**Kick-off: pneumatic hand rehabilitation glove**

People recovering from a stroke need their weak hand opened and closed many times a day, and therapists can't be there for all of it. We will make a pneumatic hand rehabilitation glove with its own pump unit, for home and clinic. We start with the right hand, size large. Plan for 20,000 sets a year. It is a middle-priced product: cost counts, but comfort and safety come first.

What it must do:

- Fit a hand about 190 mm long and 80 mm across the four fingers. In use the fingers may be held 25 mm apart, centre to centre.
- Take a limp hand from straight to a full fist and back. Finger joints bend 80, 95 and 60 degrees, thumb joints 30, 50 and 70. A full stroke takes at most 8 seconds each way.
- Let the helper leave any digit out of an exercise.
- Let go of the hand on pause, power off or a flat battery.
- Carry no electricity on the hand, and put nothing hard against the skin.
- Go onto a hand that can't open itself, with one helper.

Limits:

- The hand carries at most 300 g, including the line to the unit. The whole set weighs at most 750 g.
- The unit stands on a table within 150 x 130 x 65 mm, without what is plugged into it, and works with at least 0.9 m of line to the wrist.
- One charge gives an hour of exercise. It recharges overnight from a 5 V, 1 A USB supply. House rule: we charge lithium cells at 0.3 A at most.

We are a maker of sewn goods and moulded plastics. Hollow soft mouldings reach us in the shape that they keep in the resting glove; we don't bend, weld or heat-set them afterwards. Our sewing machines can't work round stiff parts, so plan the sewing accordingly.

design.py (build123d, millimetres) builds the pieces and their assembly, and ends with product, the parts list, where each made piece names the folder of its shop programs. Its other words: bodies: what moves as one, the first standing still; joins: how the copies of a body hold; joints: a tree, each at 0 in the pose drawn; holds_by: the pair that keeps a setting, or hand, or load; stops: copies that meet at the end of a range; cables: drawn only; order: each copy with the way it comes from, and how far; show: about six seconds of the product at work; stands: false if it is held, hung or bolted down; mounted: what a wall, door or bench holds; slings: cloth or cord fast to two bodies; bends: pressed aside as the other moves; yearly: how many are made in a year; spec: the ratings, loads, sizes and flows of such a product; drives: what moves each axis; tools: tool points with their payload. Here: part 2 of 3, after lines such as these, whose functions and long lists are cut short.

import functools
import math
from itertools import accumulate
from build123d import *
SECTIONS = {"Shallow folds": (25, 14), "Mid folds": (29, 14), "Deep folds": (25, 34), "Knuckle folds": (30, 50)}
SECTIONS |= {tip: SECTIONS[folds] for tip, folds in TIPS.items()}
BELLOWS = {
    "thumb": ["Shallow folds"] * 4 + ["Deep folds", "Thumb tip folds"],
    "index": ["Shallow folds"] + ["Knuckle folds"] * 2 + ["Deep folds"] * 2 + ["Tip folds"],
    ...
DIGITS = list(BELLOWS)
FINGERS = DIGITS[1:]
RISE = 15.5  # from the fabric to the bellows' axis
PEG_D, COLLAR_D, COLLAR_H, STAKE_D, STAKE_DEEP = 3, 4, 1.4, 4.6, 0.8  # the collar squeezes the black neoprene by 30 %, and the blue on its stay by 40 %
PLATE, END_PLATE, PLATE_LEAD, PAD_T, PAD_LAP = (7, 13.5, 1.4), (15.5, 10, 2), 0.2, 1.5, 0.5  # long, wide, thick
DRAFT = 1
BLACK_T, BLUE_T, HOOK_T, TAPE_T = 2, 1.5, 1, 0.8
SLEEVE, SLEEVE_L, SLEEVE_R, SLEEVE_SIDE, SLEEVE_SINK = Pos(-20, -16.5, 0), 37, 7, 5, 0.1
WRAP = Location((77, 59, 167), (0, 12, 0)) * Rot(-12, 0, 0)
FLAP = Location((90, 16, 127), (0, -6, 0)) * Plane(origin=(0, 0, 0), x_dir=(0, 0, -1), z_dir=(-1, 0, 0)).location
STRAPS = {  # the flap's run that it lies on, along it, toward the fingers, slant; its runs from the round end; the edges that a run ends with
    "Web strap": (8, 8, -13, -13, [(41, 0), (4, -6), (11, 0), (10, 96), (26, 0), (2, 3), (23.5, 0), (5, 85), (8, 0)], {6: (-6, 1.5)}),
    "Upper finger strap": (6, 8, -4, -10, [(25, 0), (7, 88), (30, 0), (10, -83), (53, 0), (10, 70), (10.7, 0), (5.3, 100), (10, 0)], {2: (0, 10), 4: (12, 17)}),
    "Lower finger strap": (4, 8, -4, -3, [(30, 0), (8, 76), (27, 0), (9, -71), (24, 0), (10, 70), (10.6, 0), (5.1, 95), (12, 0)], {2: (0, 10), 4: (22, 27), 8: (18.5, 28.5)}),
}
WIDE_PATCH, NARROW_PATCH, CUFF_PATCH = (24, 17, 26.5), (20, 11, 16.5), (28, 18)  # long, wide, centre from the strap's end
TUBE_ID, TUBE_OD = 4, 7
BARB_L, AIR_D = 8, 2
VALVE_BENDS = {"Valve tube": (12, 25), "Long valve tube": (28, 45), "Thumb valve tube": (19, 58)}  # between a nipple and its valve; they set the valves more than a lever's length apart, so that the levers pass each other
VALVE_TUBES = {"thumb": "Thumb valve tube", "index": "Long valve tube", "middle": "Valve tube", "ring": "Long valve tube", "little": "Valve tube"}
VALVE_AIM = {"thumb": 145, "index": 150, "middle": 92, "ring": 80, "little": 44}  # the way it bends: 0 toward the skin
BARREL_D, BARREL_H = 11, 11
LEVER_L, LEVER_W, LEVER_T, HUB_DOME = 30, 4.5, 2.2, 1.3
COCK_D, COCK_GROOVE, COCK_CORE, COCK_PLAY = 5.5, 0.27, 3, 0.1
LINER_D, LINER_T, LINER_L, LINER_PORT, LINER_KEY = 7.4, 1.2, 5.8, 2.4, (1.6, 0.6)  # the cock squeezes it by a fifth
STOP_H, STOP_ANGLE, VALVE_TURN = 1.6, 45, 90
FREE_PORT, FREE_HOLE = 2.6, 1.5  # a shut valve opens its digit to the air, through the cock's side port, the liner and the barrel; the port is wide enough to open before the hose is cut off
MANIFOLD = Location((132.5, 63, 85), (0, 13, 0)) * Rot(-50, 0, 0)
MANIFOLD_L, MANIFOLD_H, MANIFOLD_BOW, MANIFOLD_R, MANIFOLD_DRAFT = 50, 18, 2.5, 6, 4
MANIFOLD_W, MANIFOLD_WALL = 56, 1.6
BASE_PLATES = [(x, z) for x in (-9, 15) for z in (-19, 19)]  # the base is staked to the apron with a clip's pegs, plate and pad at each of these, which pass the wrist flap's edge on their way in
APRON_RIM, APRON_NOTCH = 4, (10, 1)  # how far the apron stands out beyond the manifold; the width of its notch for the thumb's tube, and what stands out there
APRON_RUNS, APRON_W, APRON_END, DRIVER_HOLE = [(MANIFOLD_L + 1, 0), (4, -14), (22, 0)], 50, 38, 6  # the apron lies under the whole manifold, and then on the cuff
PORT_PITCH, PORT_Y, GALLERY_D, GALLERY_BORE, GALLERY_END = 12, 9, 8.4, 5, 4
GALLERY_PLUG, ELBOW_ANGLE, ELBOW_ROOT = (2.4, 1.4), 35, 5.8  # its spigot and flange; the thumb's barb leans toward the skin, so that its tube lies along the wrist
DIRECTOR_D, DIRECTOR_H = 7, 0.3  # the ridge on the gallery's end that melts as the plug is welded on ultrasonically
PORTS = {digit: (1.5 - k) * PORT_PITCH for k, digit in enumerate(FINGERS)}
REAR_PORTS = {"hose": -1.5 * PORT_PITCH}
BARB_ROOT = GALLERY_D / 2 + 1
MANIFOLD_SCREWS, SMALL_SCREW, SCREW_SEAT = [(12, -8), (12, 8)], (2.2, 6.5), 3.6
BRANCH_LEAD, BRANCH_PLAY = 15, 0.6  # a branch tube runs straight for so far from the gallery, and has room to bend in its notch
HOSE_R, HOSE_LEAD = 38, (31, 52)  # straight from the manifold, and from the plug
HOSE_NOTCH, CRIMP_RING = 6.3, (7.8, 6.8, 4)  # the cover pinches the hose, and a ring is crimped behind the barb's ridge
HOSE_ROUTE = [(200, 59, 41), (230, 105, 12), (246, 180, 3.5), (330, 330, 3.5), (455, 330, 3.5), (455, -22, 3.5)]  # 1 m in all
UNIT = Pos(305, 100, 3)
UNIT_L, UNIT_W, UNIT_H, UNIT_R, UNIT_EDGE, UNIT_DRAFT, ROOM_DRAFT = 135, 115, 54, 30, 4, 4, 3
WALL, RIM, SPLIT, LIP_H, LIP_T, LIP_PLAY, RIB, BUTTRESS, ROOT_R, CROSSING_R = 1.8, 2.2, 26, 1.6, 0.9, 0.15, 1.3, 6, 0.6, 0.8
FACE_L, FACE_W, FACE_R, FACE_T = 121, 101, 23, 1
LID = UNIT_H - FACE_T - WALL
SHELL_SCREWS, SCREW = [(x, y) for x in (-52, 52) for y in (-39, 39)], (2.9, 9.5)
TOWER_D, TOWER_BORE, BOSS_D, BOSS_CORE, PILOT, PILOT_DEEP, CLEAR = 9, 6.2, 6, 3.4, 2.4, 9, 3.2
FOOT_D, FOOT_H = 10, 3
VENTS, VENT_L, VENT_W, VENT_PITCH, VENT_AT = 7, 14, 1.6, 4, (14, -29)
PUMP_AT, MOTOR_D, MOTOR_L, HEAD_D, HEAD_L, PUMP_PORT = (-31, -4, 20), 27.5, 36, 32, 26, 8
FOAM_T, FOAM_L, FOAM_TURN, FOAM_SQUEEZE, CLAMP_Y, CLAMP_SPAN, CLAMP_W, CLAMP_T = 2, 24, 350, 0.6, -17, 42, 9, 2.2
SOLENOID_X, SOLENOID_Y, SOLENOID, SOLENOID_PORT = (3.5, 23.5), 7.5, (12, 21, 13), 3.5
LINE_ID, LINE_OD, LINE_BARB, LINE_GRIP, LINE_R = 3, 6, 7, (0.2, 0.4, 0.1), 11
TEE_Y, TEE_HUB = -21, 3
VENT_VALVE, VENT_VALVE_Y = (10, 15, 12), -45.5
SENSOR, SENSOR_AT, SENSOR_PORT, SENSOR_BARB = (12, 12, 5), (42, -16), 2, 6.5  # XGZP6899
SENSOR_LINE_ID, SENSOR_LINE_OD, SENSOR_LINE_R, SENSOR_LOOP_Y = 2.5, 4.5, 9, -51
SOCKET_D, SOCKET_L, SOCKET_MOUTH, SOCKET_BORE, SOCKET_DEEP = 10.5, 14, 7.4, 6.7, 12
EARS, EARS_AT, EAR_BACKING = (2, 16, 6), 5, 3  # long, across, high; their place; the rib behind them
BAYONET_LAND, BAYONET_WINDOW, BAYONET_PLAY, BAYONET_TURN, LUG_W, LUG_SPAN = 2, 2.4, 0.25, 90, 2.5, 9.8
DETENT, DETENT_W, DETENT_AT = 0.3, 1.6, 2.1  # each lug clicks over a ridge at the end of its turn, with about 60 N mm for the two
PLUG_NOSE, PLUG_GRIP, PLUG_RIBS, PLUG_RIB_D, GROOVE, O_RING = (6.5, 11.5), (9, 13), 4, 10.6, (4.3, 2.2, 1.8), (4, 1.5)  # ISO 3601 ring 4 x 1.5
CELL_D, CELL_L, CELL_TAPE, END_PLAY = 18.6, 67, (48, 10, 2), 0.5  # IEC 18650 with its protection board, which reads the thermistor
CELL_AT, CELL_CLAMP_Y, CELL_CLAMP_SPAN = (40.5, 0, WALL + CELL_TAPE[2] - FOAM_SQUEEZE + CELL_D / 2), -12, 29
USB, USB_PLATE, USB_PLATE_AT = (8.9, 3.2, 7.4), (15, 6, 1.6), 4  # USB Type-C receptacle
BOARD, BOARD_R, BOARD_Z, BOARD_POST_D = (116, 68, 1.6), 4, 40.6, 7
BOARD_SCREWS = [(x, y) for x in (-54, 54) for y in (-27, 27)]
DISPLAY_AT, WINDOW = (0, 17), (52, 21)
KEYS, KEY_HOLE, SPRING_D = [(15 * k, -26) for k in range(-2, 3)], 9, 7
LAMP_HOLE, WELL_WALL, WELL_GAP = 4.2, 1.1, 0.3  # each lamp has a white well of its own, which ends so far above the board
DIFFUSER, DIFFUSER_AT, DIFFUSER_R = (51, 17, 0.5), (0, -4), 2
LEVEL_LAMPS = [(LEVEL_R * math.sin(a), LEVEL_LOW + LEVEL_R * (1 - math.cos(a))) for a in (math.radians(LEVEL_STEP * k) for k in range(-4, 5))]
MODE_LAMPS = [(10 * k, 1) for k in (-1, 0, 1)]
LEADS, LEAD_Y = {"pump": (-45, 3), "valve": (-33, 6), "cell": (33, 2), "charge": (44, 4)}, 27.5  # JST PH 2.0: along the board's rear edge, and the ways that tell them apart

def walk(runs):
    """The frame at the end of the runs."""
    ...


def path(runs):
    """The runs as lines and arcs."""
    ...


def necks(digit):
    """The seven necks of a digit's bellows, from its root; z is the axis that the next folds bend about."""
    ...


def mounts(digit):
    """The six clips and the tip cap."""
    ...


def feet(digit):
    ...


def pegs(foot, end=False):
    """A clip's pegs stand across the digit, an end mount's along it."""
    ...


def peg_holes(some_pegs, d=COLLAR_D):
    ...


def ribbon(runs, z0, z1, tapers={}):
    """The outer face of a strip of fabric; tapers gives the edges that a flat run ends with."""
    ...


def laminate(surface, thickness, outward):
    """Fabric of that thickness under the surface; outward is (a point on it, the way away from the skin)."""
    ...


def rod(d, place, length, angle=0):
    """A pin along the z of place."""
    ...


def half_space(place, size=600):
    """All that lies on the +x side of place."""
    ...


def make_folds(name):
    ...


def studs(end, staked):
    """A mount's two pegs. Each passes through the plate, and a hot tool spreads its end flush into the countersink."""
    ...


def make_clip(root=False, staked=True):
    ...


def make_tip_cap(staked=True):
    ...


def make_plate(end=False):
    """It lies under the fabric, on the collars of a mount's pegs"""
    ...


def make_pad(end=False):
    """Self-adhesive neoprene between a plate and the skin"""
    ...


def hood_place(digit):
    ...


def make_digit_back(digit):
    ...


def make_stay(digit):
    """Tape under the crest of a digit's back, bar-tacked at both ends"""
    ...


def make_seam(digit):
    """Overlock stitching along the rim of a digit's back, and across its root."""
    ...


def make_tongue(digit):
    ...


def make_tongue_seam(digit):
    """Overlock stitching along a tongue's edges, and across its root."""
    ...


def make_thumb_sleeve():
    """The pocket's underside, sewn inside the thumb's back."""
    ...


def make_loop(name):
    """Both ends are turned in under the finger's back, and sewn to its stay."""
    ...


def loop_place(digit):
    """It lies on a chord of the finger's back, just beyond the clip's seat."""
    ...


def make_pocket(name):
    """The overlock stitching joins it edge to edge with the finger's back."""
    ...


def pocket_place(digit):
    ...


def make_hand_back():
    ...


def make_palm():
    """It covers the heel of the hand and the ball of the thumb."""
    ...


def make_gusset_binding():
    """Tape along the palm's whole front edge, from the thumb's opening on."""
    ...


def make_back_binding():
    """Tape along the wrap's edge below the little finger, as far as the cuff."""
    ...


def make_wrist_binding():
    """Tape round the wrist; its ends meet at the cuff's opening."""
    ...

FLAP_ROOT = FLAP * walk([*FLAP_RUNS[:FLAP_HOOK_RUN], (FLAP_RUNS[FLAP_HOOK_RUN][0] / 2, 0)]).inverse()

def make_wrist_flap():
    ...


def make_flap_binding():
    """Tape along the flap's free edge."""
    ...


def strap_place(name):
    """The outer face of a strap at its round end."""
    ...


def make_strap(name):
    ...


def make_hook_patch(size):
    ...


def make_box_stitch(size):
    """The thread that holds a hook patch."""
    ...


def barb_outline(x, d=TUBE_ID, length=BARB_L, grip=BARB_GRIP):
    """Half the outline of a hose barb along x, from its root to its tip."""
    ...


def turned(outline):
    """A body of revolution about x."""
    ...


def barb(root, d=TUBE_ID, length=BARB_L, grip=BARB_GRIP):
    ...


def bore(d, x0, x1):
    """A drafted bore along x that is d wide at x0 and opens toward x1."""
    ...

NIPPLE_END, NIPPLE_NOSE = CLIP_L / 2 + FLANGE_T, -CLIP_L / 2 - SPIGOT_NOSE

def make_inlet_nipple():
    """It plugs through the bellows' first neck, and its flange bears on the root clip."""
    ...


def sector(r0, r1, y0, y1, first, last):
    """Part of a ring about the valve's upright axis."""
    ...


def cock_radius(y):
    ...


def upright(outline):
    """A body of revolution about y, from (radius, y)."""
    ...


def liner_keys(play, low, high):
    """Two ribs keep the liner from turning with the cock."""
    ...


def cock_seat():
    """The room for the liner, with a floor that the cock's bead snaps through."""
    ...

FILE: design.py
def liner_bore():
    return rod(LINER_D - 2 * LINER_T, up(0, -LINER_L / 2 - 2, 0), LINER_L + 3)


def make_valve_liner():
    """It seals round the cock's port, and its friction keeps the lever where it is set"""
    with BuildPart() as liner:
        with BuildSketch(Plane.XZ):
            Circle(LINER_D / 2)
        extrude(amount=LINER_L / 2, both=True)
        add(liner_keys(0, -LINER_L / 2, LINER_L / 2))
        add(liner_bore(), mode=Mode.SUBTRACT)
        with BuildSketch(Plane.YZ):
            Circle(LINER_PORT / 2)
        extrude(amount=LINER_D, both=True, mode=Mode.SUBTRACT)
        add(rod(FREE_PORT, Location(), LINER_D), mode=Mode.SUBTRACT)
    return liner.part


def valve_bores():
    return [bore(AIR_D, 0, BARREL_D / 2 + BARB_L + 1).moved(Rot(0, turn, 0)) for turn in (0, 180)]


STOP_LUGS = (STOP_ANGLE / 2, 180 + STOP_ANGLE / 2)


def valve_form():
    top = BARREL_H / 2
    with BuildPart() as body:
        with BuildSketch(Plane.XZ):
            Circle(BARREL_D / 2)
        extrude(amount=top, both=True, taper=DRAFT)
        add([barb(BARREL_D / 2).moved(Rot(0, turn, 0)) for turn in (0, 180)])
        add(cock_seat(), mode=Mode.SUBTRACT)
        add([sector(1, BARREL_D, top - STOP_H, top + 1, at, at + STOP_ANGLE + VALVE_TURN) for at in STOP_LUGS], mode=Mode.SUBTRACT)
    return body.part


def make_valve_body():
    with BuildPart() as body:
        add(valve_form())
        add(valve_bores(), mode=Mode.SUBTRACT)
        add(rod(FREE_HOLE, Location(), BARREL_D), mode=Mode.SUBTRACT)
    return body.part


def cock_cores():
    top = BARREL_H / 2 + LEVER_T + HUB_DOME
    return [rod(COCK_CORE, Pos(0, y, 0) * Rot(turn, 0, 0), abs(y) - AIR_D / 2 - 1.3, DRAFT) for y, turn in ((top, 90), (-BARREL_H / 2 - 1.5, -90))]


def cock_form():
    top, collar, foot = BARREL_H / 2, LINER_D / 2 - COCK_PLAY, cock_radius(-BARREL_H / 2)
    with BuildPart() as cock:
        with BuildSketch(Plane.XZ.offset(-top)):
            Circle(BARREL_D / 2)
            SlotOverall(LEVER_L, LEVER_W)
        extrude(amount=-LEVER_T, taper=5)
        with BuildSketch(), Locations((0, top + LEVER_T)):
            Ellipse(BARREL_D / 2 - 0.5, HUB_DOME)
            Rectangle(BARREL_D, BARREL_D, align=Align.MIN, mode=Mode.INTERSECT)
        revolve(axis=Axis.Y)
        stem = [(collar, top), (collar, top - STOP_H), (cock_radius(top - STOP_H), top - STOP_H), (cock_radius(STOP_H - top), STOP_H - top)]
        add(upright([(0, top), *stem, (foot - COCK_GROOVE, -top), (foot - COCK_GROOVE, -top - 0.2), (foot, -top - 0.3), (foot - 0.5, -top - 1.5), (0, -top - 1.5)]))
        add([sector(COCK_D / 2, BARREL_D / 2 - 0.1, top - STOP_H + 0.2, top, at, at + STOP_ANGLE) for at in STOP_LUGS])
        add(cock_cores(), mode=Mode.SUBTRACT)
    return cock.part


def cock_bore():
    return rod(AIR_D, Pos(-COCK_D / 2 - 0.5, 0, 0) * Rot(0, 90, 0), LEVER_L)


def cock_groove(side):
    """The steel that forms one half of the groove above the bead."""
    return Solid.make_box(LEVER_L, STOP_H + 0.3, BARREL_D, Plane((0, -BARREL_H / 2 - 0.3, -BARREL_D / 2))).moved(Rot(0, 90 - 90 * side, 0))


def cock_port():
    """It turns to the digit's barb as the valve is shut, while the bore turns to the hole in the barrel."""
    return rod(FREE_PORT, Rot(0, 180, 0), COCK_D)


def make_valve_cock():
    """Open while its lever lies along the tube; across it, the digit is open to the air."""
    with BuildPart() as cock:
        add(cock_form())
        add(cock_bore(), mode=Mode.SUBTRACT)
        add(cock_port(), mode=Mode.SUBTRACT)
    return cock.part


def hose(edges, outer=TUBE_OD, inner=TUBE_ID):
    """Soft tube laid along the edges."""
    with BuildPart() as tube:
        with BuildSketch(Plane(edges[0] @ 0, z_dir=edges[0] % 0)):
            Circle(outer / 2)
            Circle(inner / 2, mode=Mode.SUBTRACT)
        sweep(path=Wire(edges))
    return tube.part


def valve_tube_runs(name):
    return [(BARB_L, 0), VALVE_BENDS[name], (BARB_L - 0.5, 0)]


def make_valve_tube(name):
    return hose(path(valve_tube_runs(name)))


def valve_tube_place(digit):
    return mounts(digit)[0] * Pos(NIPPLE_END, 0, 0) * Rot(VALVE_AIM[digit], 0, 0) * Rot(0, 180, 0)


def valve_place(digit):
    return valve_tube_place(digit) * walk([*valve_tube_runs(VALVE_TUBES[digit]), (BARREL_D / 2 + 0.5, 0)]) * Rot(0, 180, 0) * Rot(-VALVE_AIM[digit], 0, 0)


def between(start, end, lead):
    """The way of a tube from one barb's root to another's, in two arcs; each barb points along its frame's x."""
    a, b, c, d = start.position, (start * Pos(lead[0], 0, 0)).position, (end * Pos(lead[1], 0, 0)).position, end.position
    out, into, span = start.x_axis.direction, -end.x_axis.direction, c - b
    ahead = span.dot(out + into)
    reach = span.length**2 / (ahead + math.sqrt(ahead**2 + 2 * (1 - out.dot(into)) * span.length**2))
    first = Edge.make_tangent_arc(b, out, (b + c + (out - into) * reach) / 2)
    return [Edge.make_line(a, b), first, Edge.make_tangent_arc(first @ 1, first % 1, c), Edge.make_line(c, d)]


GALLERY_L = 1.5 * PORT_PITCH + GALLERY_END
ELBOW = MANIFOLD * Pos(0, PORT_Y, GALLERY_L + 2 - GALLERY_PLUG[0] / 2) * Rot(0, -90, 0) * Rot(0, 0, -ELBOW_ANGLE)


def port(name):
    """The root of one of the manifold's barbs. The thumb's is on the gallery's plug, and looks up the back of the wrist."""
    if name == "thumb":
        return ELBOW * Pos(ELBOW_ROOT, 0, 0)
    return MANIFOLD * (Pos(-BARB_ROOT, PORT_Y, PORTS[name]) * Rot(0, 180, 0) if name in PORTS else Pos(BARB_ROOT, PORT_Y, REAR_PORTS[name]))


def make_branch_tube(digit):
    return hose(between(valve_place(digit) * Pos(BARREL_D / 2 + 0.5, 0, 0), port(digit), (BARB_L - 0.5, BARB_L if digit == "thumb" else BRANCH_LEAD)))


SOCKET = UNIT * Pos(0, -UNIT_W / 2, SPLIT) * Rot(0, 0, 90)  # the air socket's mouth; x points into the unit
PLUG = SOCKET * Rot(0, 0, 180)


def make_hose():
    start, end = port("hose"), PLUG * Pos(PLUG_GRIP[1], 0, 0)
    with BuildLine() as way:
        FilletPolyline(start.position, (start * Pos(HOSE_LEAD[0], 0, 0)).position, *HOSE_ROUTE, (end * Pos(HOSE_LEAD[1], 0, 0)).position, end.position, radius=HOSE_R)
    return hose(way.wires()[0].order_edges())


def make_crimp_ring():
    outer, inner, length = CRIMP_RING
    return turned([(0, inner / 2), (0, outer / 2), (length, outer / 2), (length, inner / 2)])


GUIDE_L = BAYONET_LAND + BAYONET_WINDOW + 0.4


def plug_form():
    (nose_d, nose_l), (grip_d, grip_l), (root_d, groove_w, groove_at) = PLUG_NOSE, PLUG_GRIP, GROOVE
    x = -nose_l + groove_at
    outline = [(-nose_l, 0), (-nose_l, nose_d / 2 - 0.5), (-nose_l + 0.8, nose_d / 2), (x, nose_d / 2), (x, root_d / 2), (x + groove_w, root_d / 2), (x + groove_w, nose_d / 2)]
    outline += [(-GUIDE_L, nose_d / 2), (0.4 - GUIDE_L, SOCKET_MOUTH / 2 - 0.12), (0, SOCKET_MOUTH / 2 - 0.12)]
    step = grip_l / (2 * PLUG_RIBS - 1)
    for k in range(PLUG_RIBS):
        outline += [(2 * k * step, grip_d / 2), (2 * k * step + 0.3, PLUG_RIB_D / 2), ((2 * k + 1) * step - 0.3, PLUG_RIB_D / 2), ((2 * k + 1) * step, grip_d / 2)]
    return turned([*outline, *barb_outline(grip_l), (grip_l + BARB_L, 0)])


def plug_bores():
    middle = (PLUG_GRIP[1] + BARB_L - PLUG_NOSE[1]) / 2
    return [bore(AIR_D, middle, x) for x in (-PLUG_NOSE[1] - 1, PLUG_GRIP[1] + BARB_L + 1)]


def make_hose_plug():
    """A quarter turn locks its two lugs in the air socket"""
    with BuildPart() as plug:
        add(plug_form())
        with BuildSketch():
            with Locations((-BAYONET_LAND - BAYONET_WINDOW / 2, 0)):
                Rectangle(BAYONET_WINDOW - 2 * BAYONET_PLAY + 0.1, LUG_W)
        extrude(amount=LUG_SPAN / 2, both=True, taper=DRAFT / 2)
        add(plug_bores(), mode=Mode.SUBTRACT)
    return plug.part


def make_o_ring():
    with BuildPart() as ring:
        Torus((O_RING[0] + O_RING[1]) / 2, O_RING[1] / 2)
    return ring.part


# Manifold

BARBS = [Pos(0, 0, z) * Rot(0, 180, 0) for z in PORTS.values()] + [Pos(0, 0, z) for z in REAR_PORTS.values()]


def distributor_form():
    with BuildPart() as gallery:
        with Locations((0, 0, 1)):
            Cylinder(GALLERY_D / 2, 2 * GALLERY_L + 2)
        add([barb(BARB_ROOT).moved(place) for place in BARBS])
        with BuildSketch(Plane.XZ), Locations((DIRECTOR_D / 2, GALLERY_L + 2)):
            Polygon((-DIRECTOR_H, 0), (DIRECTOR_H, 0), (0, DIRECTOR_H), align=None)
        revolve(axis=Axis.Z)
    return gallery.part


def distributor_bores():
    """Those of the front barbs, those of the rear barbs, and the gallery."""
    bores = [bore(AIR_D, 0, BARB_ROOT + BARB_L + 1).moved(place) for place in BARBS]
    return bores[: len(PORTS)], bores[len(PORTS) :], [bore(GALLERY_BORE - 0.5, -GALLERY_L + 1.6, GALLERY_L + 3).moved(Rot(0, -90, 0))]


def make_distributor():
    """One gallery joins the hose to the five digits"""
    with BuildPart() as distributor:
        add(distributor_form())
        for bores in distributor_bores():
            add(bores, mode=Mode.SUBTRACT)
    return distributor.part


PLUG_SEAT = Rot(0, 0, ELBOW_ANGLE) * Pos(GALLERY_PLUG[0] / 2, 0, 0)


def gallery_plug_bore():
    return bore(AIR_D, -GALLERY_PLUG[0], ELBOW_ROOT + BARB_L + 1)


def make_gallery_plug():
    """Welded into the distributor's open end; it carries the thumb's barb along x"""
    r, (spigot, flange) = GALLERY_BORE / 2 + 0.25, GALLERY_PLUG
    outline = [(-spigot, 0), (-spigot, r - 0.2), (0.4 - spigot, r - 0.02), (0, r), (0, GALLERY_D / 2), (flange, GALLERY_D / 2), (flange + 0.1, 0)]
    with BuildPart() as plug:
        add(turned(outline).moved(PLUG_SEAT))
        add(barb(ELBOW_ROOT - 1).moved(Pos(1, 0, 0)) & half_space(PLUG_SEAT))
        add(gallery_plug_bore(), mode=Mode.SUBTRACT)
    return plug.part


def manifold_plan(shrink=0.0, y=0.0):
    """The manifold's outline, with bowed sides and a bowed front, at height y."""
    x, z = MANIFOLD_L / 2 - shrink, MANIFOLD_W / 2 - shrink
    with BuildSketch(Plane((0, y, 0), x_dir=(1, 0, 0), z_dir=(0, 1, 0))) as plan:
        with BuildLine():
            front, side = -x + MANIFOLD_BOW, z - MANIFOLD_BOW
            Line((x, -side), (x, side))
            ThreePointArc((x, side), (0, z), (front, side))
            ThreePointArc((front, side), (-x, 0), (front, -side))
            ThreePointArc((front, -side), (0, -z), (x, -side))
        make_face()
        fillet(plan.vertices(), MANIFOLD_R - 0.6 * shrink)
    return plan.sketch.face()


def up(x, y, z):
    return Pos(x, y, z) * Rot(-90, 0, 0)


def manifold_dome(wall=0.0, below=0.0):
    height, lean = MANIFOLD_H - wall, math.tan(math.radians(MANIFOLD_DRAFT))
    with BuildPart() as dome:
        loft([manifold_plan(wall - below * lean, -below), manifold_plan(wall + height * lean, height)], ruled=True)
        fillet(dome.edges().group_by(Axis.Y)[-1], 2.2 - wall)
    return dome.part


def tube_slots():
    """The notches that the six tubes pass through."""
    slots = []
    for name, place in zip([*PORTS, *REAR_PORTS, "thumb"], [*BARBS, Rot(0, -90, 0)]):
        half = HOSE_NOTCH / 2 if name == "hose" else TUBE_OD / 2 + BRANCH_PLAY
        with BuildPart() as slot:
            with BuildSketch(Plane.YZ.offset(MANIFOLD_L / 2 - 9)):
                Polygon((-1, -half - 0.3), (PORT_Y, -half), (PORT_Y, half), (-1, half + 0.3), align=None)
                with Locations((PORT_Y, 0)):
                    Circle(half)
            extrude(amount=14)
        slots.append(slot.part.moved(place))
    return slots


def saddles(y0, y1):
    """Two ribs that grip the distributor between its barbs."""
    ribs = []
    for z in (-PORT_PITCH, PORT_PITCH):
        with BuildPart() as rib:
            with BuildSketch(Plane((0, y0, z), x_dir=(1, 0, 0), z_dir=(0, math.copysign(1, y1 - y0), 0))):
                Rectangle(GALLERY_D + 3, RIB)
            extrude(amount=abs(y1 - y0), taper=0.6)
            with Locations((0, PORT_Y, z)):
                Cylinder(GALLERY_D / 2, 4, mode=Mode.SUBTRACT)
        ribs.append(rib.part)
    return ribs


def make_manifold_cover():
    top = MANIFOLD_H - MANIFOLD_WALL + 0.2
    with BuildPart() as cover:
        add(manifold_dome())
        add(manifold_dome(MANIFOLD_WALL, 1), mode=Mode.SUBTRACT)
        add(tube_slots(), mode=Mode.SUBTRACT)
        add(saddles(top, PORT_Y + 1.5))
        for x, z in MANIFOLD_SCREWS:
            add(rod(4.8, Pos(x, top, z) * Rot(90, 0, 0), top - SCREW_SEAT, 0.6))
            add(rod(0.85 * SMALL_SCREW[0], up(x, SCREW_SEAT, z), top - SCREW_SEAT - 2, 0.6), mode=Mode.SUBTRACT)
    return cover.part


def base_holes():
    return [rod(d, up(x, -1, z), deep + 1) for x, z in MANIFOLD_SCREWS for d, deep in ((4.8, SCREW_SEAT - MANIFOLD_WALL), (SMALL_SCREW[0] + 0.3, SCREW_SEAT))]


def make_manifold_base(staked=True):
    """It closes the cover from below, and is staked to the apron like the mounts."""
    with BuildPart() as base:
        loft([manifold_plan(MANIFOLD_WALL + 0.1), manifold_plan(MANIFOLD_WALL + 0.25, MANIFOLD_WALL)], ruled=True)
        add(saddles(MANIFOLD_WALL - 0.2, PORT_Y - 1.5))
        add([rod(7.6, up(x, MANIFOLD_WALL - 0.2, z), SCREW_SEAT - MANIFOLD_WALL + 0.2, 5) for x, z in MANIFOLD_SCREWS])
        add([stud.moved(Pos(x, RISE, z)) for x, z in BASE_PLATES for stud in studs(False, staked)])
        add(base_holes(), mode=Mode.SUBTRACT)
    return base.part


APRON = MANIFOLD * Pos(MANIFOLD_L / 2, 0, 0)


def make_apron():
    """It carries the manifold on the wrist, stands out beyond it, and is box-stitched to the cuff; a driver reaches the screws through it."""
    skin = ribbon(APRON_RUNS, -APRON_W / 2, APRON_W / 2, {2: (-APRON_END / 2, APRON_END / 2)})
    rim = Solid.extrude(manifold_plan(-APRON_RIM, -BLACK_T), Vector(0, BLACK_T, 0)).moved(Pos(-MANIFOLD_L / 2, 0, 0))
    notch, left = APRON_NOTCH
    with BuildPart() as apron:
        add(laminate(skin, BLACK_T, ((-1, 0, 0), (0, 1, 0))))
        corners = apron.edges().filter_by(lambda edge: math.isclose(edge.length, BLACK_T, abs_tol=0.01)).sort_by(Axis.X)
        fillet([*corners[:2]], MANIFOLD_R)
        add(rim & half_space(Pos(-MANIFOLD_L, 0, 0)))
        add([rod(DRIVER_HOLE, up(x - MANIFOLD_L / 2, -BLACK_T, z), BLACK_T) for x, z in MANIFOLD_SCREWS], mode=Mode.SUBTRACT)
        add(peg_holes([peg for x, z in BASE_PLATES for peg in pegs(Pos(x - MANIFOLD_L / 2, 0, z))]), mode=Mode.SUBTRACT)
        add(Solid.make_box(notch, 2 * BLACK_T, 2 * APRON_RIM, Plane((-(MANIFOLD_L + notch) / 2, -1.5 * BLACK_T, MANIFOLD_W / 2 + left))), mode=Mode.SUBTRACT)
    return apron.part


def make_screw(size):
    """Pan-head screw for plastics."""
    d, length = size
    head_d, head_h = 1.9 * d, 0.83 * d
    with BuildPart() as screw:
        with BuildSketch(Plane.XZ):
            Polygon((0, -length), (0.1 * d, -length), (d / 2, 0.8 * d - length), (d / 2, 0), (head_d / 2, 0), (head_d / 2, 0.55 * head_h), (0.33 * head_d, head_h), (0, head_h), align=None)
        revolve(axis=Axis.Z)
        with BuildSketch(Plane.XY.offset(head_h)):
            Rectangle(d, 0.22 * d)
            Rectangle(0.22 * d, d)
        extrude(amount=-head_h / 2, mode=Mode.SUBTRACT)
    return screw.part


# Pump unit


def unit_plan(shrink, z):
    with BuildSketch(Plane.XY.offset(z)) as plan:
        RectangleRounded(UNIT_L - 2 * shrink, UNIT_W - 2 * shrink, UNIT_R - shrink)
    return plan.sketch.face()


def bowl(z, wall=0.0):
    """One half of the housing from the split to height z, or with wall its room; the sides thicken toward the rim."""
    with BuildPart() as half:
        add(unit_plan(RIM * wall / WALL, SPLIT))
        extrude(amount=abs(z - SPLIT), dir=(0, 0, z - SPLIT), taper=ROOM_DRAFT if wall else UNIT_DRAFT)
        fillet(half.edges().group_by(Axis.Z)[-(z > SPLIT)], UNIT_EDGE - wall)
    return half.part


def lip_ring(play=0.0):
    with BuildPart() as ring:
        add(unit_plan(RIM - LIP_T - play, SPLIT))
        extrude(amount=LIP_H + play, taper=UNIT_DRAFT)
        add(unit_plan(RIM + play * 4, SPLIT))
        extrude(amount=LIP_H + play, mode=Mode.SUBTRACT)
    return ring.part


def rib(x, y, size, z0, z1):
    """A drafted rib that grows from height z0 to z1."""
    with BuildPart() as one:
        with BuildSketch(Plane((x, y, z0), z_dir=(0, 0, z1 - z0), x_dir=(1, 0, 0))):
            Rectangle(*size)
        extrude(amount=abs(z1 - z0), taper=0.5)
    return one.part

def post(x, y, d, z0, z1):
    return rod(d, Pos(x, y, z0) * Rot(180 * (z1 < z0), 0, 0), abs(z1 - z0), 0.6)


def along_y(d, centre, length):
    return rod(d, Pos(*centre) * Rot(-90, 0, 0) * Pos(0, 0, -length / 2), length)


def socket_ribs(z0):
    """A pair of ribs stands off the wall beside each socket; notches in them take its ears."""
    mouths = ((UNIT.inverse() * SOCKET, EARS, EARS_AT), (Pos(UNIT_L / 2, 0, SPLIT) * Rot(0, 0, 180), (USB_PLATE[2], *USB_PLATE[:2]), USB_PLATE_AT))
    with BuildPart() as ribs:
        for mouth, (thick, across, high), at in mouths:
            for side in (-1, 1):
                add(rib(0, 0, (at + thick + EAR_BACKING, RIB + 0.4), z0 - SPLIT, 0).moved(mouth * Pos((at + thick + EAR_BACKING) / 2, side * (across / 2 - RIB), 0)))
            with BuildSketch(Plane(mouth * Pos(at + thick / 2, 0, 0))):
                Rectangle(thick + 0.3, across + 1)
            extrude(amount=high / 2 + 0.1, both=True, taper=DRAFT, mode=Mode.SUBTRACT)
        add(bowl(z0, 1), mode=Mode.INTERSECT)
    return ribs.part


def socket_notches():
    """The air socket and the charging socket lie in the split."""
    with BuildPart() as notches:
        add(along_y(SOCKET_D + 0.3, (0, -UNIT_W / 2 + 4, SPLIT), 10))
        with BuildSketch(Plane.YZ.offset(UNIT_L / 2 + 1)):
            with Locations((0, SPLIT)):
                SlotOverall(USB[0] + 0.2, USB[1] + 0.2)
        extrude(amount=-9)
    return notches.part


def lip_gaps():
    return [Solid.make_box(EARS[1], 8, 4, Plane((-EARS[1] / 2, -UNIT_W / 2 - 1, SPLIT))), Solid.make_box(8, USB_PLATE[0], 4, Plane((UNIT_L / 2 - 7, -USB_PLATE[0] / 2, SPLIT)))]


def lower_holes():
    """What the outer half of the mould forms: the screws' wells, the vents and the bosses' cores."""
    wells = [post(x, y, TOWER_BORE + 0.5, -1, SPLIT - WALL) for x, y in SHELL_SCREWS] + [rod(CLEAR, Pos(x, y, SPLIT - WALL - 1), WALL + 1) for x, y in SHELL_SCREWS]
    with BuildPart() as vents:
        with BuildSketch(Plane.XY.offset(-1)):
            with Locations(VENT_AT), GridLocations(VENT_PITCH, 0, VENTS, 1):
                SlotOverall(VENT_L, VENT_W, rotation=90)
        extrude(amount=WALL + 1)
    return wells + vents.solids() + [post(x, y, BOSS_CORE, -1, top - PILOT_DEEP - WALL) for (x, y), top in FLOOR_BOSSES]


PUMP_CLAMP, CELL_CLAMP = (PUMP_AT[0], CLAMP_Y, PUMP_AT[2]), (CELL_AT[0], CELL_CLAMP_Y, CELL_AT[2])
CLAMP_SCREWS = [((x + side * span / 2, y), z) for (x, y, z), span in ((PUMP_CLAMP, CLAMP_SPAN), (CELL_CLAMP, CELL_CLAMP_SPAN)) for side in (-1, 1)]
BAR_SCREW, BAR_Z = (sum(SOLENOID_X) / 2, SOLENOID_Y), SPLIT + SOLENOID[2] / 2
FLOOR_BOSSES = [*CLAMP_SCREWS, (BAR_SCREW, BAR_Z), *((at, BOARD_Z) for at in BOARD_SCREWS)]
TEE_X, CROSS_X = (x - SOLENOID_PORT for x in SOLENOID_X)
CRADLE_D = MOTOR_D + 2 * (FOAM_T - FOAM_SQUEEZE)


def crossings(ribs):
    """The upright corners that the last ribs make with those that they cross."""
    return [edge for edge in ribs.edges(Select.NEW) if abs((edge % 0.5).Z) > 0.9]


def roots(shell):
    """Where the last ribs and bosses stand on the floor, the lid and the sides."""
    return [edge for edge in shell.edges(Select.NEW) if abs((edge @ 0.5).Z - SPLIT) > LIP_H + 2 * LIP_PLAY]


def make_lower_shell():
    floor = WALL - 0.2
    with BuildPart() as inside:
        for y in (-8, 8):  # the pump's saddles
            add(rib(PUMP_AT[0], CLAMP_Y + y, (CRADLE_D - 2, RIB + 0.2), floor, PUMP_AT[2] - 8))
        add(along_y(CRADLE_D, (PUMP_AT[0], CLAMP_Y, PUMP_AT[2]), FOAM_L), mode=Mode.SUBTRACT)
        for y in (-6, 6):  # the solenoids' cradles
            add(rib(BAR_SCREW[0], SOLENOID_Y + y, (SOLENOID_X[1] - SOLENOID_X[0] + SOLENOID[0] + 3, RIB + 0.3), floor, SPLIT - SOLENOID[2] / 2 + 2))
        add([rib(x, SOLENOID_Y, (RIB + 0.3, SOLENOID[1] + BUTTRESS), floor, SPLIT - SOLENOID[2] / 2 + 2) for x in SOLENOID_X])
        fillet(crossings(inside), CROSSING_R)
        with Locations(*[(x, SOLENOID_Y, SPLIT) for x in SOLENOID_X]):
            Box(SOLENOID[0] + 0.3, SOLENOID[1] + 0.3, SOLENOID[2], mode=Mode.SUBTRACT)
        cradle_top = SPLIT - VENT_VALVE[2] / 2 + 2.5  # the vent valve's cradle
        add([rib(CROSS_X, VENT_VALVE_Y + y, (VENT_VALVE[0] + 4, RIB + 0.3), floor, cradle_top) for y in (-4, 4)])
        add(rib(CROSS_X, VENT_VALVE_Y, (RIB + 0.3, VENT_VALVE[1] + BUTTRESS), floor, cradle_top) & bowl(0, 1))
        fillet(crossings(inside), CROSSING_R)
        with Locations((CROSS_X, VENT_VALVE_Y, SPLIT)):
            Box(VENT_VALVE[0] + 0.3, VENT_VALVE[1] + 0.3, VENT_VALVE[2], mode=Mode.SUBTRACT)
        for (x, y, z), ends in ((PUMP_AT, (-MOTOR_L, HEAD_L)), (CELL_AT, (-CELL_L / 2, CELL_L / 2))):  # end stops
            add([rib(x, y + end + math.copysign(END_PLAY + BUTTRESS / 2, end), (RIB + 0.2, BUTTRESS), floor, z / 2 + 2) for end in ends])
        for y in (-26, 26):  # the cell's saddles
            add(rib(CELL_AT[0], y, (CELL_D - 2, RIB), floor, CELL_AT[2] - 4))
        add(along_y(CELL_D + 0.3, CELL_AT, CELL_L), mode=Mode.SUBTRACT)
        add(socket_ribs(floor))
        add([post(x, y, TOWER_D + 0.5, floor, SPLIT) for x, y in SHELL_SCREWS])
        for (x, y), top in FLOOR_BOSSES:
            add(post(x, y, BOARD_POST_D if (x, y) in BOARD_SCREWS else BOSS_D, floor, top))
            add(post(x, y, PILOT, top, top - PILOT_DEEP), mode=Mode.SUBTRACT)
    with BuildPart() as lip:
        add(lip_ring())
        add(lip_gaps(), mode=Mode.SUBTRACT)
    with BuildPart() as shell:
        add(bowl(0))
        add(bowl(WALL, WALL), mode=Mode.SUBTRACT)
        add([inside.part, lip.part])
        fillet(roots(shell), ROOT_R)
        add([socket_notches(), *lower_holes()], mode=Mode.SUBTRACT)
    return shell.part


WELL_Z = BOARD_Z + BOARD[2] + WELL_GAP


def light_wells():
    """A band under the lid for the level lamps, and a post for each mode lamp."""
    with BuildPart() as wells:
        with BuildSketch(Plane.XY.offset(LID + 0.2)):
            SlotArc(Edge.make_three_point_arc(*LEVEL_LAMPS[::4]), LAMP_HOLE + 2 * WELL_WALL)
        extrude(amount=WELL_Z - LID - 0.2, taper=0.6)
        add([post(x, y, LAMP_HOLE + 2 * WELL_WALL, LID + 0.2, WELL_Z) for x, y in MODE_LAMPS])
    return wells.part


def upper_holes():
    """What the outer half of the mould forms: the recesses for the face and the diffuser, and the openings under them."""
    with BuildPart() as holes:
        with BuildSketch(Plane.XY.offset(UNIT_H + 1)):
            RectangleRounded(FACE_L + 0.4, FACE_W + 0.4, FACE_R + 0.2)
        extrude(amount=-FACE_T - 1)
        with BuildSketch(Plane.XY.offset(UNIT_H)), Locations(DIFFUSER_AT):
            RectangleRounded(DIFFUSER[0] + 0.4, DIFFUSER[1] + 0.4, DIFFUSER_R + 0.2)
        extrude(amount=-FACE_T - DIFFUSER[2])
        with BuildSketch(Plane.XY.offset(UNIT_H)):
            with Locations(DISPLAY_AT):
                RectangleRounded(*WINDOW, 1.5)
            with Locations(*KEYS):
                Circle(KEY_HOLE / 2)
        extrude(amount=LID - UNIT_H)
        add([post(x, y, LAMP_HOLE, UNIT_H - FACE_T, WELL_Z) for x, y in LEVEL_LAMPS + MODE_LAMPS])
        add([post(x, y, BOSS_CORE, UNIT_H, SPLIT + PILOT_DEEP + WALL) for x, y in SHELL_SCREWS])
    return holes.part


def make_upper_shell():
    """No wire goes to it, and it lifts off the board; a cross of ribs holds the vent valve in its cradle."""
    with BuildPart() as inside:
        for size in ((8, RIB + 0.3), (RIB + 0.3, 6)):
            add(rib(CROSS_X, VENT_VALVE_Y + 3, size, LID + 0.2, SPLIT + VENT_VALVE[2] / 2))
        fillet(crossings(inside), CROSSING_R)
        add([socket_ribs(LID + 0.2), light_wells()])
        add([post(x, y, BOSS_D + 0.2, LID + 0.2, SPLIT) for x, y in SHELL_SCREWS])
    with BuildPart() as shell:
        add(bowl(UNIT_H))
        add([bowl(LID, WALL), lip_ring(LIP_PLAY)], mode=Mode.SUBTRACT)
        add(inside.part)
        fillet(roots(shell), ROOT_R)
        add([post(x, y, PILOT, SPLIT, SPLIT + PILOT_DEEP) for x, y in SHELL_SCREWS], mode=Mode.SUBTRACT)
        add([socket_notches(), upper_holes()], mode=Mode.SUBTRACT)
    return shell.part


def make_face_sheet():
    """Smoked sheet: the display shines through it, and the keys sense a finger on it."""
    with BuildPart() as face:
        with BuildSketch():
            RectangleRounded(FACE_L, FACE_W, FACE_R)
        extrude(amount=FACE_T)
    return face.part


def make_diffuser():
    """Opal film over the wells: each lamp lights a spot on it, right under the face, that is seen from all sides."""
    with BuildPart() as diffuser:
        with BuildSketch():
            RectangleRounded(DIFFUSER[0], DIFFUSER[1], DIFFUSER_R)
        extrude(amount=DIFFUSER[2])
    return diffuser.part


def make_foot():
    with BuildPart() as foot:
        with BuildSketch():
            Circle(FOOT_D / 2)
        extrude(amount=-FOOT_H, taper=15)
    return foot.part


def socket_room():
    """Its mouth is wide enough that the O-ring passes the bayonet's windows untouched."""
    mouth = [(0, SOCKET_MOUTH / 2 + 0.4), (0.5, SOCKET_MOUTH / 2 + 0.05), (GUIDE_L + 0.2, SOCKET_MOUTH / 2)]
    return [*mouth, (GUIDE_L + 1.4, SOCKET_BORE / 2 + 0.03), (SOCKET_DEEP, SOCKET_BORE / 2 - 0.03), (SOCKET_DEEP + 0.5, 0.95), (SOCKET_L + LINE_BARB, 0.85)]


def bayonet_slot():
    """The lugs come in across the socket."""
    wide = LUG_W + 2 * BAYONET_PLAY
    return Solid.make_box(BAYONET_LAND + BAYONET_WINDOW + 2, SOCKET_D + 2, wide, Plane((-2, -SOCKET_D / 2 - 1, -wide / 2)))


def bayonet_windows():
    """They turn upright in these, click over a ridge, and stop at the far side."""
    with BuildPart() as window:
        with BuildSketch():
            front, rear, stop = BAYONET_LAND, BAYONET_LAND + BAYONET_WINDOW, -LUG_W / 2 - 0.05
            ridge = [(front, DETENT_AT + DETENT_W / 2), (front + DETENT, DETENT_AT), (front, DETENT_AT - DETENT_W / 2)]
            Polygon((front, stop), (rear, stop), (rear, SOCKET_D), (front, SOCKET_D), *ridge, align=None)
        extrude(amount=SOCKET_D)
    return [window.part, window.part.moved(Rot(180, 0, 0))]


def make_air_socket():
    r = SOCKET_D / 2
    with BuildPart() as socket:
        add(turned([(0, 0), (0, r), (EARS_AT + EARS[0] + 1, r), (EARS_AT + EARS[0] + 2, r - 0.4), (SOCKET_L, r - 0.5), *barb_outline(SOCKET_L, LINE_ID + 0.2, LINE_BARB, LINE_GRIP), (SOCKET_L + LINE_BARB, 0)]))
        with BuildSketch():
            with Locations((EARS_AT + EARS[0] / 2, 0)):
                Rectangle(EARS[0], EARS[1])
        extrude(amount=EARS[2] / 2, both=True, taper=DRAFT / 2)
        for room in (bayonet_slot(), *bayonet_windows(), turned([(0, 0), *socket_room(), (SOCKET_L + LINE_BARB, 0)])):
            add(room, mode=Mode.SUBTRACT)
    return socket.part


def line_barb(place, d=LINE_ID, length=LINE_BARB):
    return barb(0.01, d, length, LINE_GRIP).moved(place)


PUMP_BARBS = [Pos(side * PUMP_PORT, HEAD_L, SPLIT - PUMP_AT[2]) * Rot(0, 0, 90) for side in (1, -1)]  # inlet, outlet
PUMP_TABS = [(side * 9, -MOTOR_L - 3, 0) for side in (1, -1)]


def make_pump():
    """Diaphragm pump on a 370 motor, along y from the face between them."""
    with BuildPart() as pump:
        add([along_y(MOTOR_D, (0, -MOTOR_L / 2, 0), MOTOR_L), along_y(HEAD_D, (0, HEAD_L / 2, 0), HEAD_L)])
        chamfer([pump.edges().sort_by(Axis.Y)[k] for k in (0, -1)], 1)
        add(along_y(9, (0, -MOTOR_L - 1, 0), 2))
        add([line_barb(place) for place in PUMP_BARBS])
        with Locations(*[(x, y + 1.5, z) for x, y, z in PUMP_TABS]):
            Box(0.5, 3, 2.5)
    return pump.part


def make_pump_sleeve():
    with BuildPart() as sleeve:
        with BuildSketch(Plane.XZ):
            with Locations((MOTOR_D / 2, 0)):
                Rectangle(FOAM_T, FOAM_L, align=(Align.MIN, Align.CENTER))
        revolve(axis=Axis.Z, revolution_arc=FOAM_TURN)
    return sleeve.part


def make_clamp(bore_d, span):
    """A bow over the motor or the cell; its feet stand on z = 0."""
    with BuildPart() as clamp:
        with BuildSketch(Plane.XZ):
            Circle(bore_d / 2 + CLAMP_T)
            Rectangle(span + 10, 2 * CLAMP_T)
            Circle(bore_d / 2, mode=Mode.SUBTRACT)
            Rectangle(100, 100, align=(Align.CENTER, Align.MAX), mode=Mode.SUBTRACT)
        extrude(amount=CLAMP_W, both=True)
        with BuildSketch():
            RectangleRounded(span + 8, CLAMP_W, 2)
        extrude(amount=bore_d, taper=DRAFT, mode=Mode.INTERSECT)
        with GridLocations(span, 0, 2, 1):
            Hole(CLEAR / 2)
    return clamp.part


def make_valve_bar():
    """It holds both solenoids down in their cradles."""
    with BuildPart() as bar:
        with BuildSketch():
            RectangleRounded(SOLENOID_X[1] - SOLENOID_X[0] + SOLENOID[0], CLAMP_W, 2)
        extrude(amount=CLAMP_T, taper=3)
        Hole(CLEAR / 2)
    return bar.part


SOLENOID_BARBS = [Pos(0, SOLENOID[1] / 2, 0) * Rot(0, 0, 90), *(Pos(side * SOLENOID_PORT, -SOLENOID[1] / 2, 0) * Rot(0, 0, -90) for side in (-1, 1))]
SOLENOID_PINS = [(side * 2.5, SOLENOID[1] / 2 - 2.5, SOLENOID[2] / 2 + 2) for side in (1, -1)]


def make_solenoid():
    """3/2 valve: the common port at the rear, the two switched ports at the front."""
    with BuildPart() as valve:
        Box(*SOLENOID)
        chamfer(valve.edges().filter_by(Axis.Y), 0.6)
        add([line_barb(place) for place in SOLENOID_BARBS])
        add([rod(0.8, Pos(x, y, z - 2), 2) for x, y, z in SOLENOID_PINS])
    return valve.part


VENT_VALVE_PINS = [(side * 2.5, 2.5 - VENT_VALVE[1] / 2, VENT_VALVE[2] / 2 + 2) for side in (1, -1)]


def make_vent_valve():
    """2/2 valve that opens its barb to the air as soon as its coil is off."""
    with BuildPart() as valve:
        Box(*VENT_VALVE)
        chamfer(valve.edges().filter_by(Axis.Y), 0.6)
        add(line_barb(Pos(0, VENT_VALVE[1] / 2, 0) * Rot(0, 0, 90)))
        add([rod(0.8, Pos(x, y, z - 2), 2) for x, y, z in VENT_VALVE_PINS])
    return valve.part


def make_sensor():
    """Its left barb, port 1, takes the line; the right one stays open to the air."""
    with BuildPart() as sensor:
        Box(*SENSOR, align=(Align.CENTER, Align.CENTER, Align.MIN))
        chamfer(sensor.edges().group_by(Axis.Z)[-1], 0.5)
        add([line_barb(Pos(side * SENSOR_PORT, -SENSOR[1] / 2, SENSOR[2] / 2) * Rot(0, 0, -90), SENSOR_LINE_ID, SENSOR_BARB) for side in (-1, 1)])
    return sensor.part


def make_junction(branches):
    """A tee or cross; branches gives the bore of the tube that goes each way."""
    with BuildPart() as junction:
        Box(2 * TEE_HUB, 2 * TEE_HUB, 5)
        add([line_barb(Rot(0, 0, turn) * Pos(TEE_HUB, 0, 0), d) for turn, d in branches.items()])
        for turn in branches:
            add(rod(1.8, Rot(0, 0, turn) * Rot(0, 90, 0), TEE_HUB + LINE_BARB + 1), mode=Mode.SUBTRACT)
    return junction.part


def make_tee():
    return make_junction({0: LINE_ID, 90: LINE_ID, -90: LINE_ID})


def make_cross():
    return make_junction({0: SENSOR_LINE_ID, 90: LINE_ID, -90: LINE_ID, 180: LINE_ID})


def line(points, radius=LINE_R, outer=LINE_OD, inner=LINE_ID):
    """Tube through the points, which count from the plane of the split, with round corners."""
    with BuildLine() as way:
        if len(points) == 2:
            Line(*points)
        else:
            FilletPolyline(*points, radius=radius)
    return hose(way.wires()[0].order_edges(), outer, inner)


def make_pump_line(k):
    """From the pump's inlet (0) or outlet (1) round to the common port of its solenoid."""
    x, y, far = PUMP_AT[0] + PUMP_BARBS[k].position.X, PUMP_AT[1] + HEAD_L, PUMP_AT[1] + HEAD_L + LINE_BARB + 1 + LINE_R + k * (LINE_OD + 1.5)
    return line([(x, y), (x, far), (SOLENOID_X[k], far), (SOLENOID_X[k], SOLENOID_Y + SOLENOID[1] / 2)])


VALVE_FRONT = SOLENOID_Y - SOLENOID[1] / 2


def make_valve_line():
    """From the left front port of either solenoid to the tee or the cross."""
    return line([(0, VALVE_FRONT), (0, TEE_Y + TEE_HUB)])


def make_link_line():
    return line([(TEE_X + TEE_HUB, TEE_Y), (CROSS_X - TEE_HUB, TEE_Y)])


def make_vent_line():
    return line([(CROSS_X, TEE_Y - TEE_HUB), (CROSS_X, VENT_VALVE_Y + VENT_VALVE[1] / 2)])


def make_sensor_line():
    """It loops round the board's front edge."""
    x, y, z = SENSOR_AT[0] - SENSOR_PORT, SENSOR_AT[1] - SENSOR[1] / 2, BOARD_Z + BOARD[2] + SENSOR[2] / 2 - SPLIT
    return line([(CROSS_X + TEE_HUB, TEE_Y, 0), (x, TEE_Y, 0), (x, SENSOR_LOOP_Y, 0), (x, SENSOR_LOOP_Y, z), (x, y, z)], SENSOR_LINE_R, SENSOR_LINE_OD, SENSOR_LINE_ID)


def make_socket_line():
    return line([(TEE_X, TEE_Y - TEE_HUB), (TEE_X, -UNIT_W / 2 + SOCKET_L)])


def make_cell():
    with BuildPart() as cell:
        add(along_y(CELL_D, (0, 0, 0), CELL_L))
        chamfer(cell.edges().filter_by(GeomType.CIRCLE), 0.5)
    return cell.part


def make_cell_tape():
    with BuildPart() as tape:
        with BuildSketch():
            RectangleRounded(CELL_TAPE[1], CELL_TAPE[0], 1)
        extrude(amount=CELL_TAPE[2])
    return tape.part


def make_usb_socket():
    """Its mouth is at x = 0, and it lies toward -x."""
    with BuildPart() as socket:
        with BuildSketch(Plane.YZ):
            SlotOverall(USB[0], USB[1])
        extrude(amount=-USB[2])
        with Locations((-USB_PLATE_AT, 0, 0)):
            Box(USB_PLATE[2], USB_PLATE[0], USB_PLATE[1], align=(Align.MAX, Align.CENTER, Align.CENTER))
        with BuildSketch(Plane.YZ):
            SlotOverall(USB[0] - 0.6, USB[1] - 0.6)
            Rectangle(6.7, 0.7, mode=Mode.SUBTRACT)
        extrude(amount=-6.2, mode=Mode.SUBTRACT)
    return socket.part


def make_board():
    with BuildPart() as board:
        with BuildSketch():
            RectangleRounded(BOARD[0], BOARD[1], BOARD_R)
            with Locations(*BOARD_SCREWS):
                Circle(CLEAR / 2, mode=Mode.SUBTRACT)
        extrude(amount=BOARD[2])
    return board.part


def make_lead_socket(name):
    """JST PH side-entry socket, from the middle of its pins; it opens toward -y."""
    row = 2 * LEADS[name][1]
    with BuildPart() as socket:
        with Locations((0, 1.35, 0)):
            Box(row + 1.9, 7.6, 4.8, align=(Align.CENTER, Align.MAX, Align.MIN))
        with Locations((0, -1.25, 0.5)):
            Box(row + 0.9, 5, 3.8, align=(Align.CENTER, Align.MAX, Align.MIN), mode=Mode.SUBTRACT)
        with Locations((0, -1.25, 4)):
            Box(row - 2.4, 5, 1, align=(Align.CENTER, Align.MAX, Align.MIN), mode=Mode.SUBTRACT)
    return socket.part


def make_lead_plug(name):
    """JST PHR plug, with its key, where it sits in the socket."""
    row = 2 * LEADS[name][1]
    with BuildPart() as plug:
        with Locations((0, -1.25, 0.5)):
            Box(row + 0.94, 6.8, 3.8, align=(Align.CENTER, Align.MAX, Align.MIN))
        with Locations((0, -2.25, 4)):
            Box(row - 2.6, 5.8, 0.8, align=(Align.CENTER, Align.MAX, Align.MIN))
    return plug.part


def make_touch_spring():
    with BuildPart() as spring:
        Cylinder(SPRING_D / 2, UNIT_H - FACE_T - BOARD_Z - BOARD[2], align=(Align.CENTER, Align.CENTER, Align.MIN))
        Hole(SPRING_D / 2 - 0.4)
    return spring.part


def lead_place(name):
    return UNIT * Pos(LEADS[name][0], LEAD_Y, BOARD_Z + BOARD[2]) * Rot(0, 0, 180)


# Where the copies lie

CLIPS = [(digit, k) for digit in DIGITS for k in range(1, 6)]
ENDS = [(digit, k) for digit in DIGITS for k in (0, 6)]
PATCHES = dict(zip(STRAPS, (WIDE_PATCH, NARROW_PATCH, NARROW_PATCH)))
IN_SPLIT = UNIT * Pos(0, 0, SPLIT)
CUFF_HOOKS = FLAP * Pos(0, -BLACK_T, -4) * Rot(0, 90, 0)


def places(name):
    return [necks(digit)[k] for digit in DIGITS for k, section in enumerate(BELLOWS[digit]) if section == name]


def plate_place(digit, k):
    return feet(digit)[k] * Pos(0, -COLLAR_H, 0)


def patch_place(name):
    return strap_place(name) * Pos(-PATCHES[name][2], 0, 0)


if __name__ == "__main__":
    folds = {name: make_folds(name) for name in SECTIONS}
    clip, root_clip, tip_cap = make_clip(), make_clip(root=True), make_tip_cap()
    backing_plate, end_plate, plate_pad, end_pad = make_plate(), make_plate(end=True), make_pad(), make_pad(end=True)
    pocket, loop = make_pocket("Fingertip pocket"), make_loop("Finger loop")
    long_tongue, long_tongue_seam = make_tongue("middle"), make_tongue_seam("middle")
    long_back, long_stay, long_seam = make_digit_back("middle"), make_stay("middle"), make_seam("middle")
    narrow_patch, narrow_stitch = make_hook_patch(NARROW_PATCH), make_box_stitch(NARROW_PATCH)
    nipple, valve_tube, long_valve_tube = make_inlet_nipple(), make_valve_tube("Valve tube"), make_valve_tube("Long valve tube")
    valve_body, valve_liner, valve_cock = make_valve_body(), make_valve_liner(), make_valve_cock()
    small_screw, screw, foot, solenoid = make_screw(SMALL_SCREW), make_screw(SCREW), make_foot(), make_solenoid()
    touch_spring = make_touch_spring()
    assembly = Compound(
        children=[
            WRAP * make_hand_back(),  # Hand back-1
            WRAP * make_back_binding(),  # Back binding-1
            WRAP * make_palm(),  # Palm-1
            WRAP * make_wrist_binding(),  # Wrist binding-1
            WRAP * make_gusset_binding(),  # Gusset binding-1
            CUFF_HOOKS * make_hook_patch(CUFF_PATCH),  # Cuff hooks-1
            FLAP_ROOT * make_wrist_flap(),  # Wrist flap-1
            FLAP_ROOT * make_flap_binding(),  # Flap binding-1
            strap_place("Web strap") * make_strap("Web strap"),  # Web strap-1
            strap_place("Upper finger strap") * make_strap("Upper finger strap"),  # Upper finger strap-1
            strap_place("Lower finger strap") * make_strap("Lower finger strap"),  # Lower finger strap-1
            patch_place("Web strap") * Pos(0, -BLUE_T, 0) * make_hook_patch(WIDE_PATCH),  # Wide hooks-1
            patch_place("Web strap") * make_box_stitch(WIDE_PATCH),  # Wide box stitch-1
            *[patch_place(name) * Pos(0, -BLUE_T, 0) * narrow_patch for name in list(STRAPS)[1:]],  # Narrow hooks
            *[patch_place(name) * narrow_stitch for name in list(STRAPS)[1:]],  # Narrow box stitch
            hood_place("thumb") * make_digit_back("thumb"),  # Thumb back-1
            hood_place("thumb") * make_stay("thumb"),  # Thumb stay-1
            hood_place("thumb") * make_seam("thumb"),  # Thumb seam-1
            hood_place("thumb") * SLEEVE * make_thumb_sleeve(),  # Thumb sleeve-1
            feet("index")[1] * make_tongue("index"),  # Index tongue-1
            feet("index")[1] * make_tongue_seam("index"),  # Index tongue seam-1
            hood_place("index") * make_digit_back("index"),  # Index back-1
            hood_place("index") * make_stay("index"),  # Index stay-1
            hood_place("index") * make_seam("index"),  # Index seam-1
            *[feet(digit)[1] * long_tongue for digit in ("middle", "ring")],  # Long tongue
            *[feet(digit)[1] * long_tongue_seam for digit in ("middle", "ring")],  # Long tongue seam
            *[hood_place(digit) * long_back for digit in ("middle", "ring")],  # Long back
            *[hood_place(digit) * long_stay for digit in ("middle", "ring")],  # Long stay
            *[hood_place(digit) * long_seam for digit in ("middle", "ring")],  # Long seam
            feet("little")[1] * make_tongue("little"),  # Little tongue-1
            feet("little")[1] * make_tongue_seam("little"),  # Little tongue seam-1
            hood_place("little") * make_digit_back("little"),  # Little back-1
            hood_place("little") * make_stay("little"),  # Little stay-1
            hood_place("little") * make_seam("little"),  # Little seam-1
            pocket_place("index") * make_pocket("Index pocket"),  # Index pocket-1
            *[pocket_place(digit) * pocket for digit in FINGERS[1:]],  # Fingertip pocket
            loop_place("index") * make_loop("Index loop"),  # Index loop-1
            *[loop_place(digit) * loop for digit in FINGERS[1:]],  # Finger loop
            *[mounts(digit)[0] * root_clip for digit in DIGITS],  # Root clip
            *[mounts(digit)[k] * clip for digit, k in CLIPS],  # Clip
            *[mounts(digit)[6] * tip_cap for digit in DIGITS],  # Tip cap
            *[plate_place(digit, k) * backing_plate for digit, k in CLIPS],  # Backing plate
            *[MANIFOLD * Pos(x, -COLLAR_H, z) * backing_plate for x, z in BASE_PLATES],  # Backing plate
            *[plate_place(digit, k) * end_plate for digit, k in ENDS],  # End plate
            *[plate_place(digit, k) * Pos(0, -PLATE[2], 0) * plate_pad for digit, k in CLIPS],  # Plate pad
            *[MANIFOLD * Pos(x, -COLLAR_H - PLATE[2], z) * plate_pad for x, z in BASE_PLATES],  # Plate pad
            *[plate_place(digit, k) * Pos(0, -END_PLATE[2], 0) * end_pad for digit, k in ENDS],  # End pad
            *[place * folds["Shallow folds"] for place in places("Shallow folds")],  # Shallow folds
            *[place * folds["Mid folds"] for place in places("Mid folds")],  # Mid folds
            *[place * folds["Deep folds"] for place in places("Deep folds")],  # Deep folds
            *[place * folds["Knuckle folds"] for place in places("Knuckle folds")],  # Knuckle folds
            *[place * folds["Tip folds"] for place in places("Tip folds")],  # Tip folds
            *[place * folds["Thumb tip folds"] for place in places("Thumb tip folds")],  # Thumb tip folds
            *[necks(digit)[0] * nipple for digit in DIGITS],  # Inlet nipple
            *[valve_tube_place(digit) * valve_tube for digit in DIGITS if VALVE_TUBES[digit] == "Valve tube"],  # Valve tube
            *[valve_tube_place(digit) * long_valve_tube for digit in DIGITS if VALVE_TUBES[digit] == "Long valve tube"],  # Long valve tube
            valve_tube_place("thumb") * make_valve_tube("Thumb valve tube"),  # Thumb valve tube-1
            *[valve_place(digit) * valve_body for digit in DIGITS],  # Valve body
            *[valve_place(digit) * valve_liner for digit in DIGITS],  # Valve liner
            *[valve_place(digit) * valve_cock for digit in DIGITS],  # Valve cock
            Location() * make_branch_tube("thumb"),  # Thumb tube-1
            Location() * make_branch_tube("index"),  # Index tube-1
            Location() * make_branch_tube("middle"),  # Middle tube-1
            Location() * make_branch_tube("ring"),  # Ring tube-1
            Location() * make_branch_tube("little"),  # Little tube-1
            APRON * make_apron(),  # Apron-1
            MANIFOLD * make_manifold_base(),  # Manifold base-1
            MANIFOLD * Pos(0, PORT_Y, 0) * make_distributor(),  # Distributor-1
            ELBOW * make_gallery_plug(),  # Gallery plug-1
            MANIFOLD * make_manifold_cover(),  # Manifold cover-1
            *[MANIFOLD * Pos(x, SCREW_SEAT - MANIFOLD_WALL, z) * Rot(90, 0, 0) * small_screw for x, z in MANIFOLD_SCREWS],  # Manifold screw
            Location() * make_hose(),  # Hose-1
            port("hose") * Pos(0.5, 0, 0) * make_crimp_ring(),  # Crimp ring-1
            PLUG * make_hose_plug(),  # Hose plug-1
            PLUG * Pos(GROOVE[2] + GROOVE[1] / 2 - PLUG_NOSE[1], 0, 0) * Rot(0, 90, 0) * make_o_ring(),  # Plug ring-1
            UNIT * make_lower_shell(),  # Lower shell-1
            UNIT * Pos(*PUMP_AT) * make_pump(),  # Pump-1
            UNIT * Pos(*PUMP_CLAMP) * Rot(90, 0, 0) * make_pump_sleeve(),  # Pump sleeve-1
            UNIT * Pos(*PUMP_CLAMP) * make_clamp(CRADLE_D, CLAMP_SPAN),  # Pump clamp-1
            UNIT * Pos(CELL_AT[0], CELL_AT[1], WALL) * make_cell_tape(),  # Cell tape-1
            UNIT * Pos(*CELL_AT) * make_cell(),  # Cell-1
            UNIT * Pos(*CELL_CLAMP) * make_clamp(CELL_D, CELL_CLAMP_SPAN),  # Cell clamp-1
            *[UNIT * Pos(x, y, z + CLAMP_T) * screw for (x, y), z in CLAMP_SCREWS],  # Screw

            *[IN_SPLIT * Pos(x, SOLENOID_Y, 0) * solenoid for x in SOLENOID_X],  # Solenoid
            UNIT * Pos(*BAR_SCREW, BAR_Z) * make_valve_bar(),  # Valve bar-1
            UNIT * Pos(*BAR_SCREW, BAR_Z + CLAMP_T) * screw,  # Screw
            IN_SPLIT * Pos(CROSS_X, VENT_VALVE_Y, 0) * make_vent_valve(),  # Vent valve-1
            IN_SPLIT * make_pump_line(0),  # Inlet line-1
            IN_SPLIT * make_pump_line(1),  # Outlet line-1
            IN_SPLIT * Pos(TEE_X, 0, 0) * make_valve_line(),  # Suction line-1
            IN_SPLIT * Pos(CROSS_X, 0, 0) * make_valve_line(),  # Pressure line-1
            IN_SPLIT * Pos(TEE_X, TEE_Y, 0) * make_tee(),  # Tee-1
            IN_SPLIT * Pos(CROSS_X, TEE_Y, 0) * make_cross(),  # Cross-1
            IN_SPLIT * make_link_line(),  # Link line-1
            IN_SPLIT * make_vent_line(),  # Vent line-1
            IN_SPLIT * make_sensor_line(),  # Sensor line-1
            IN_SPLIT * make_socket_line(),  # Socket line-1
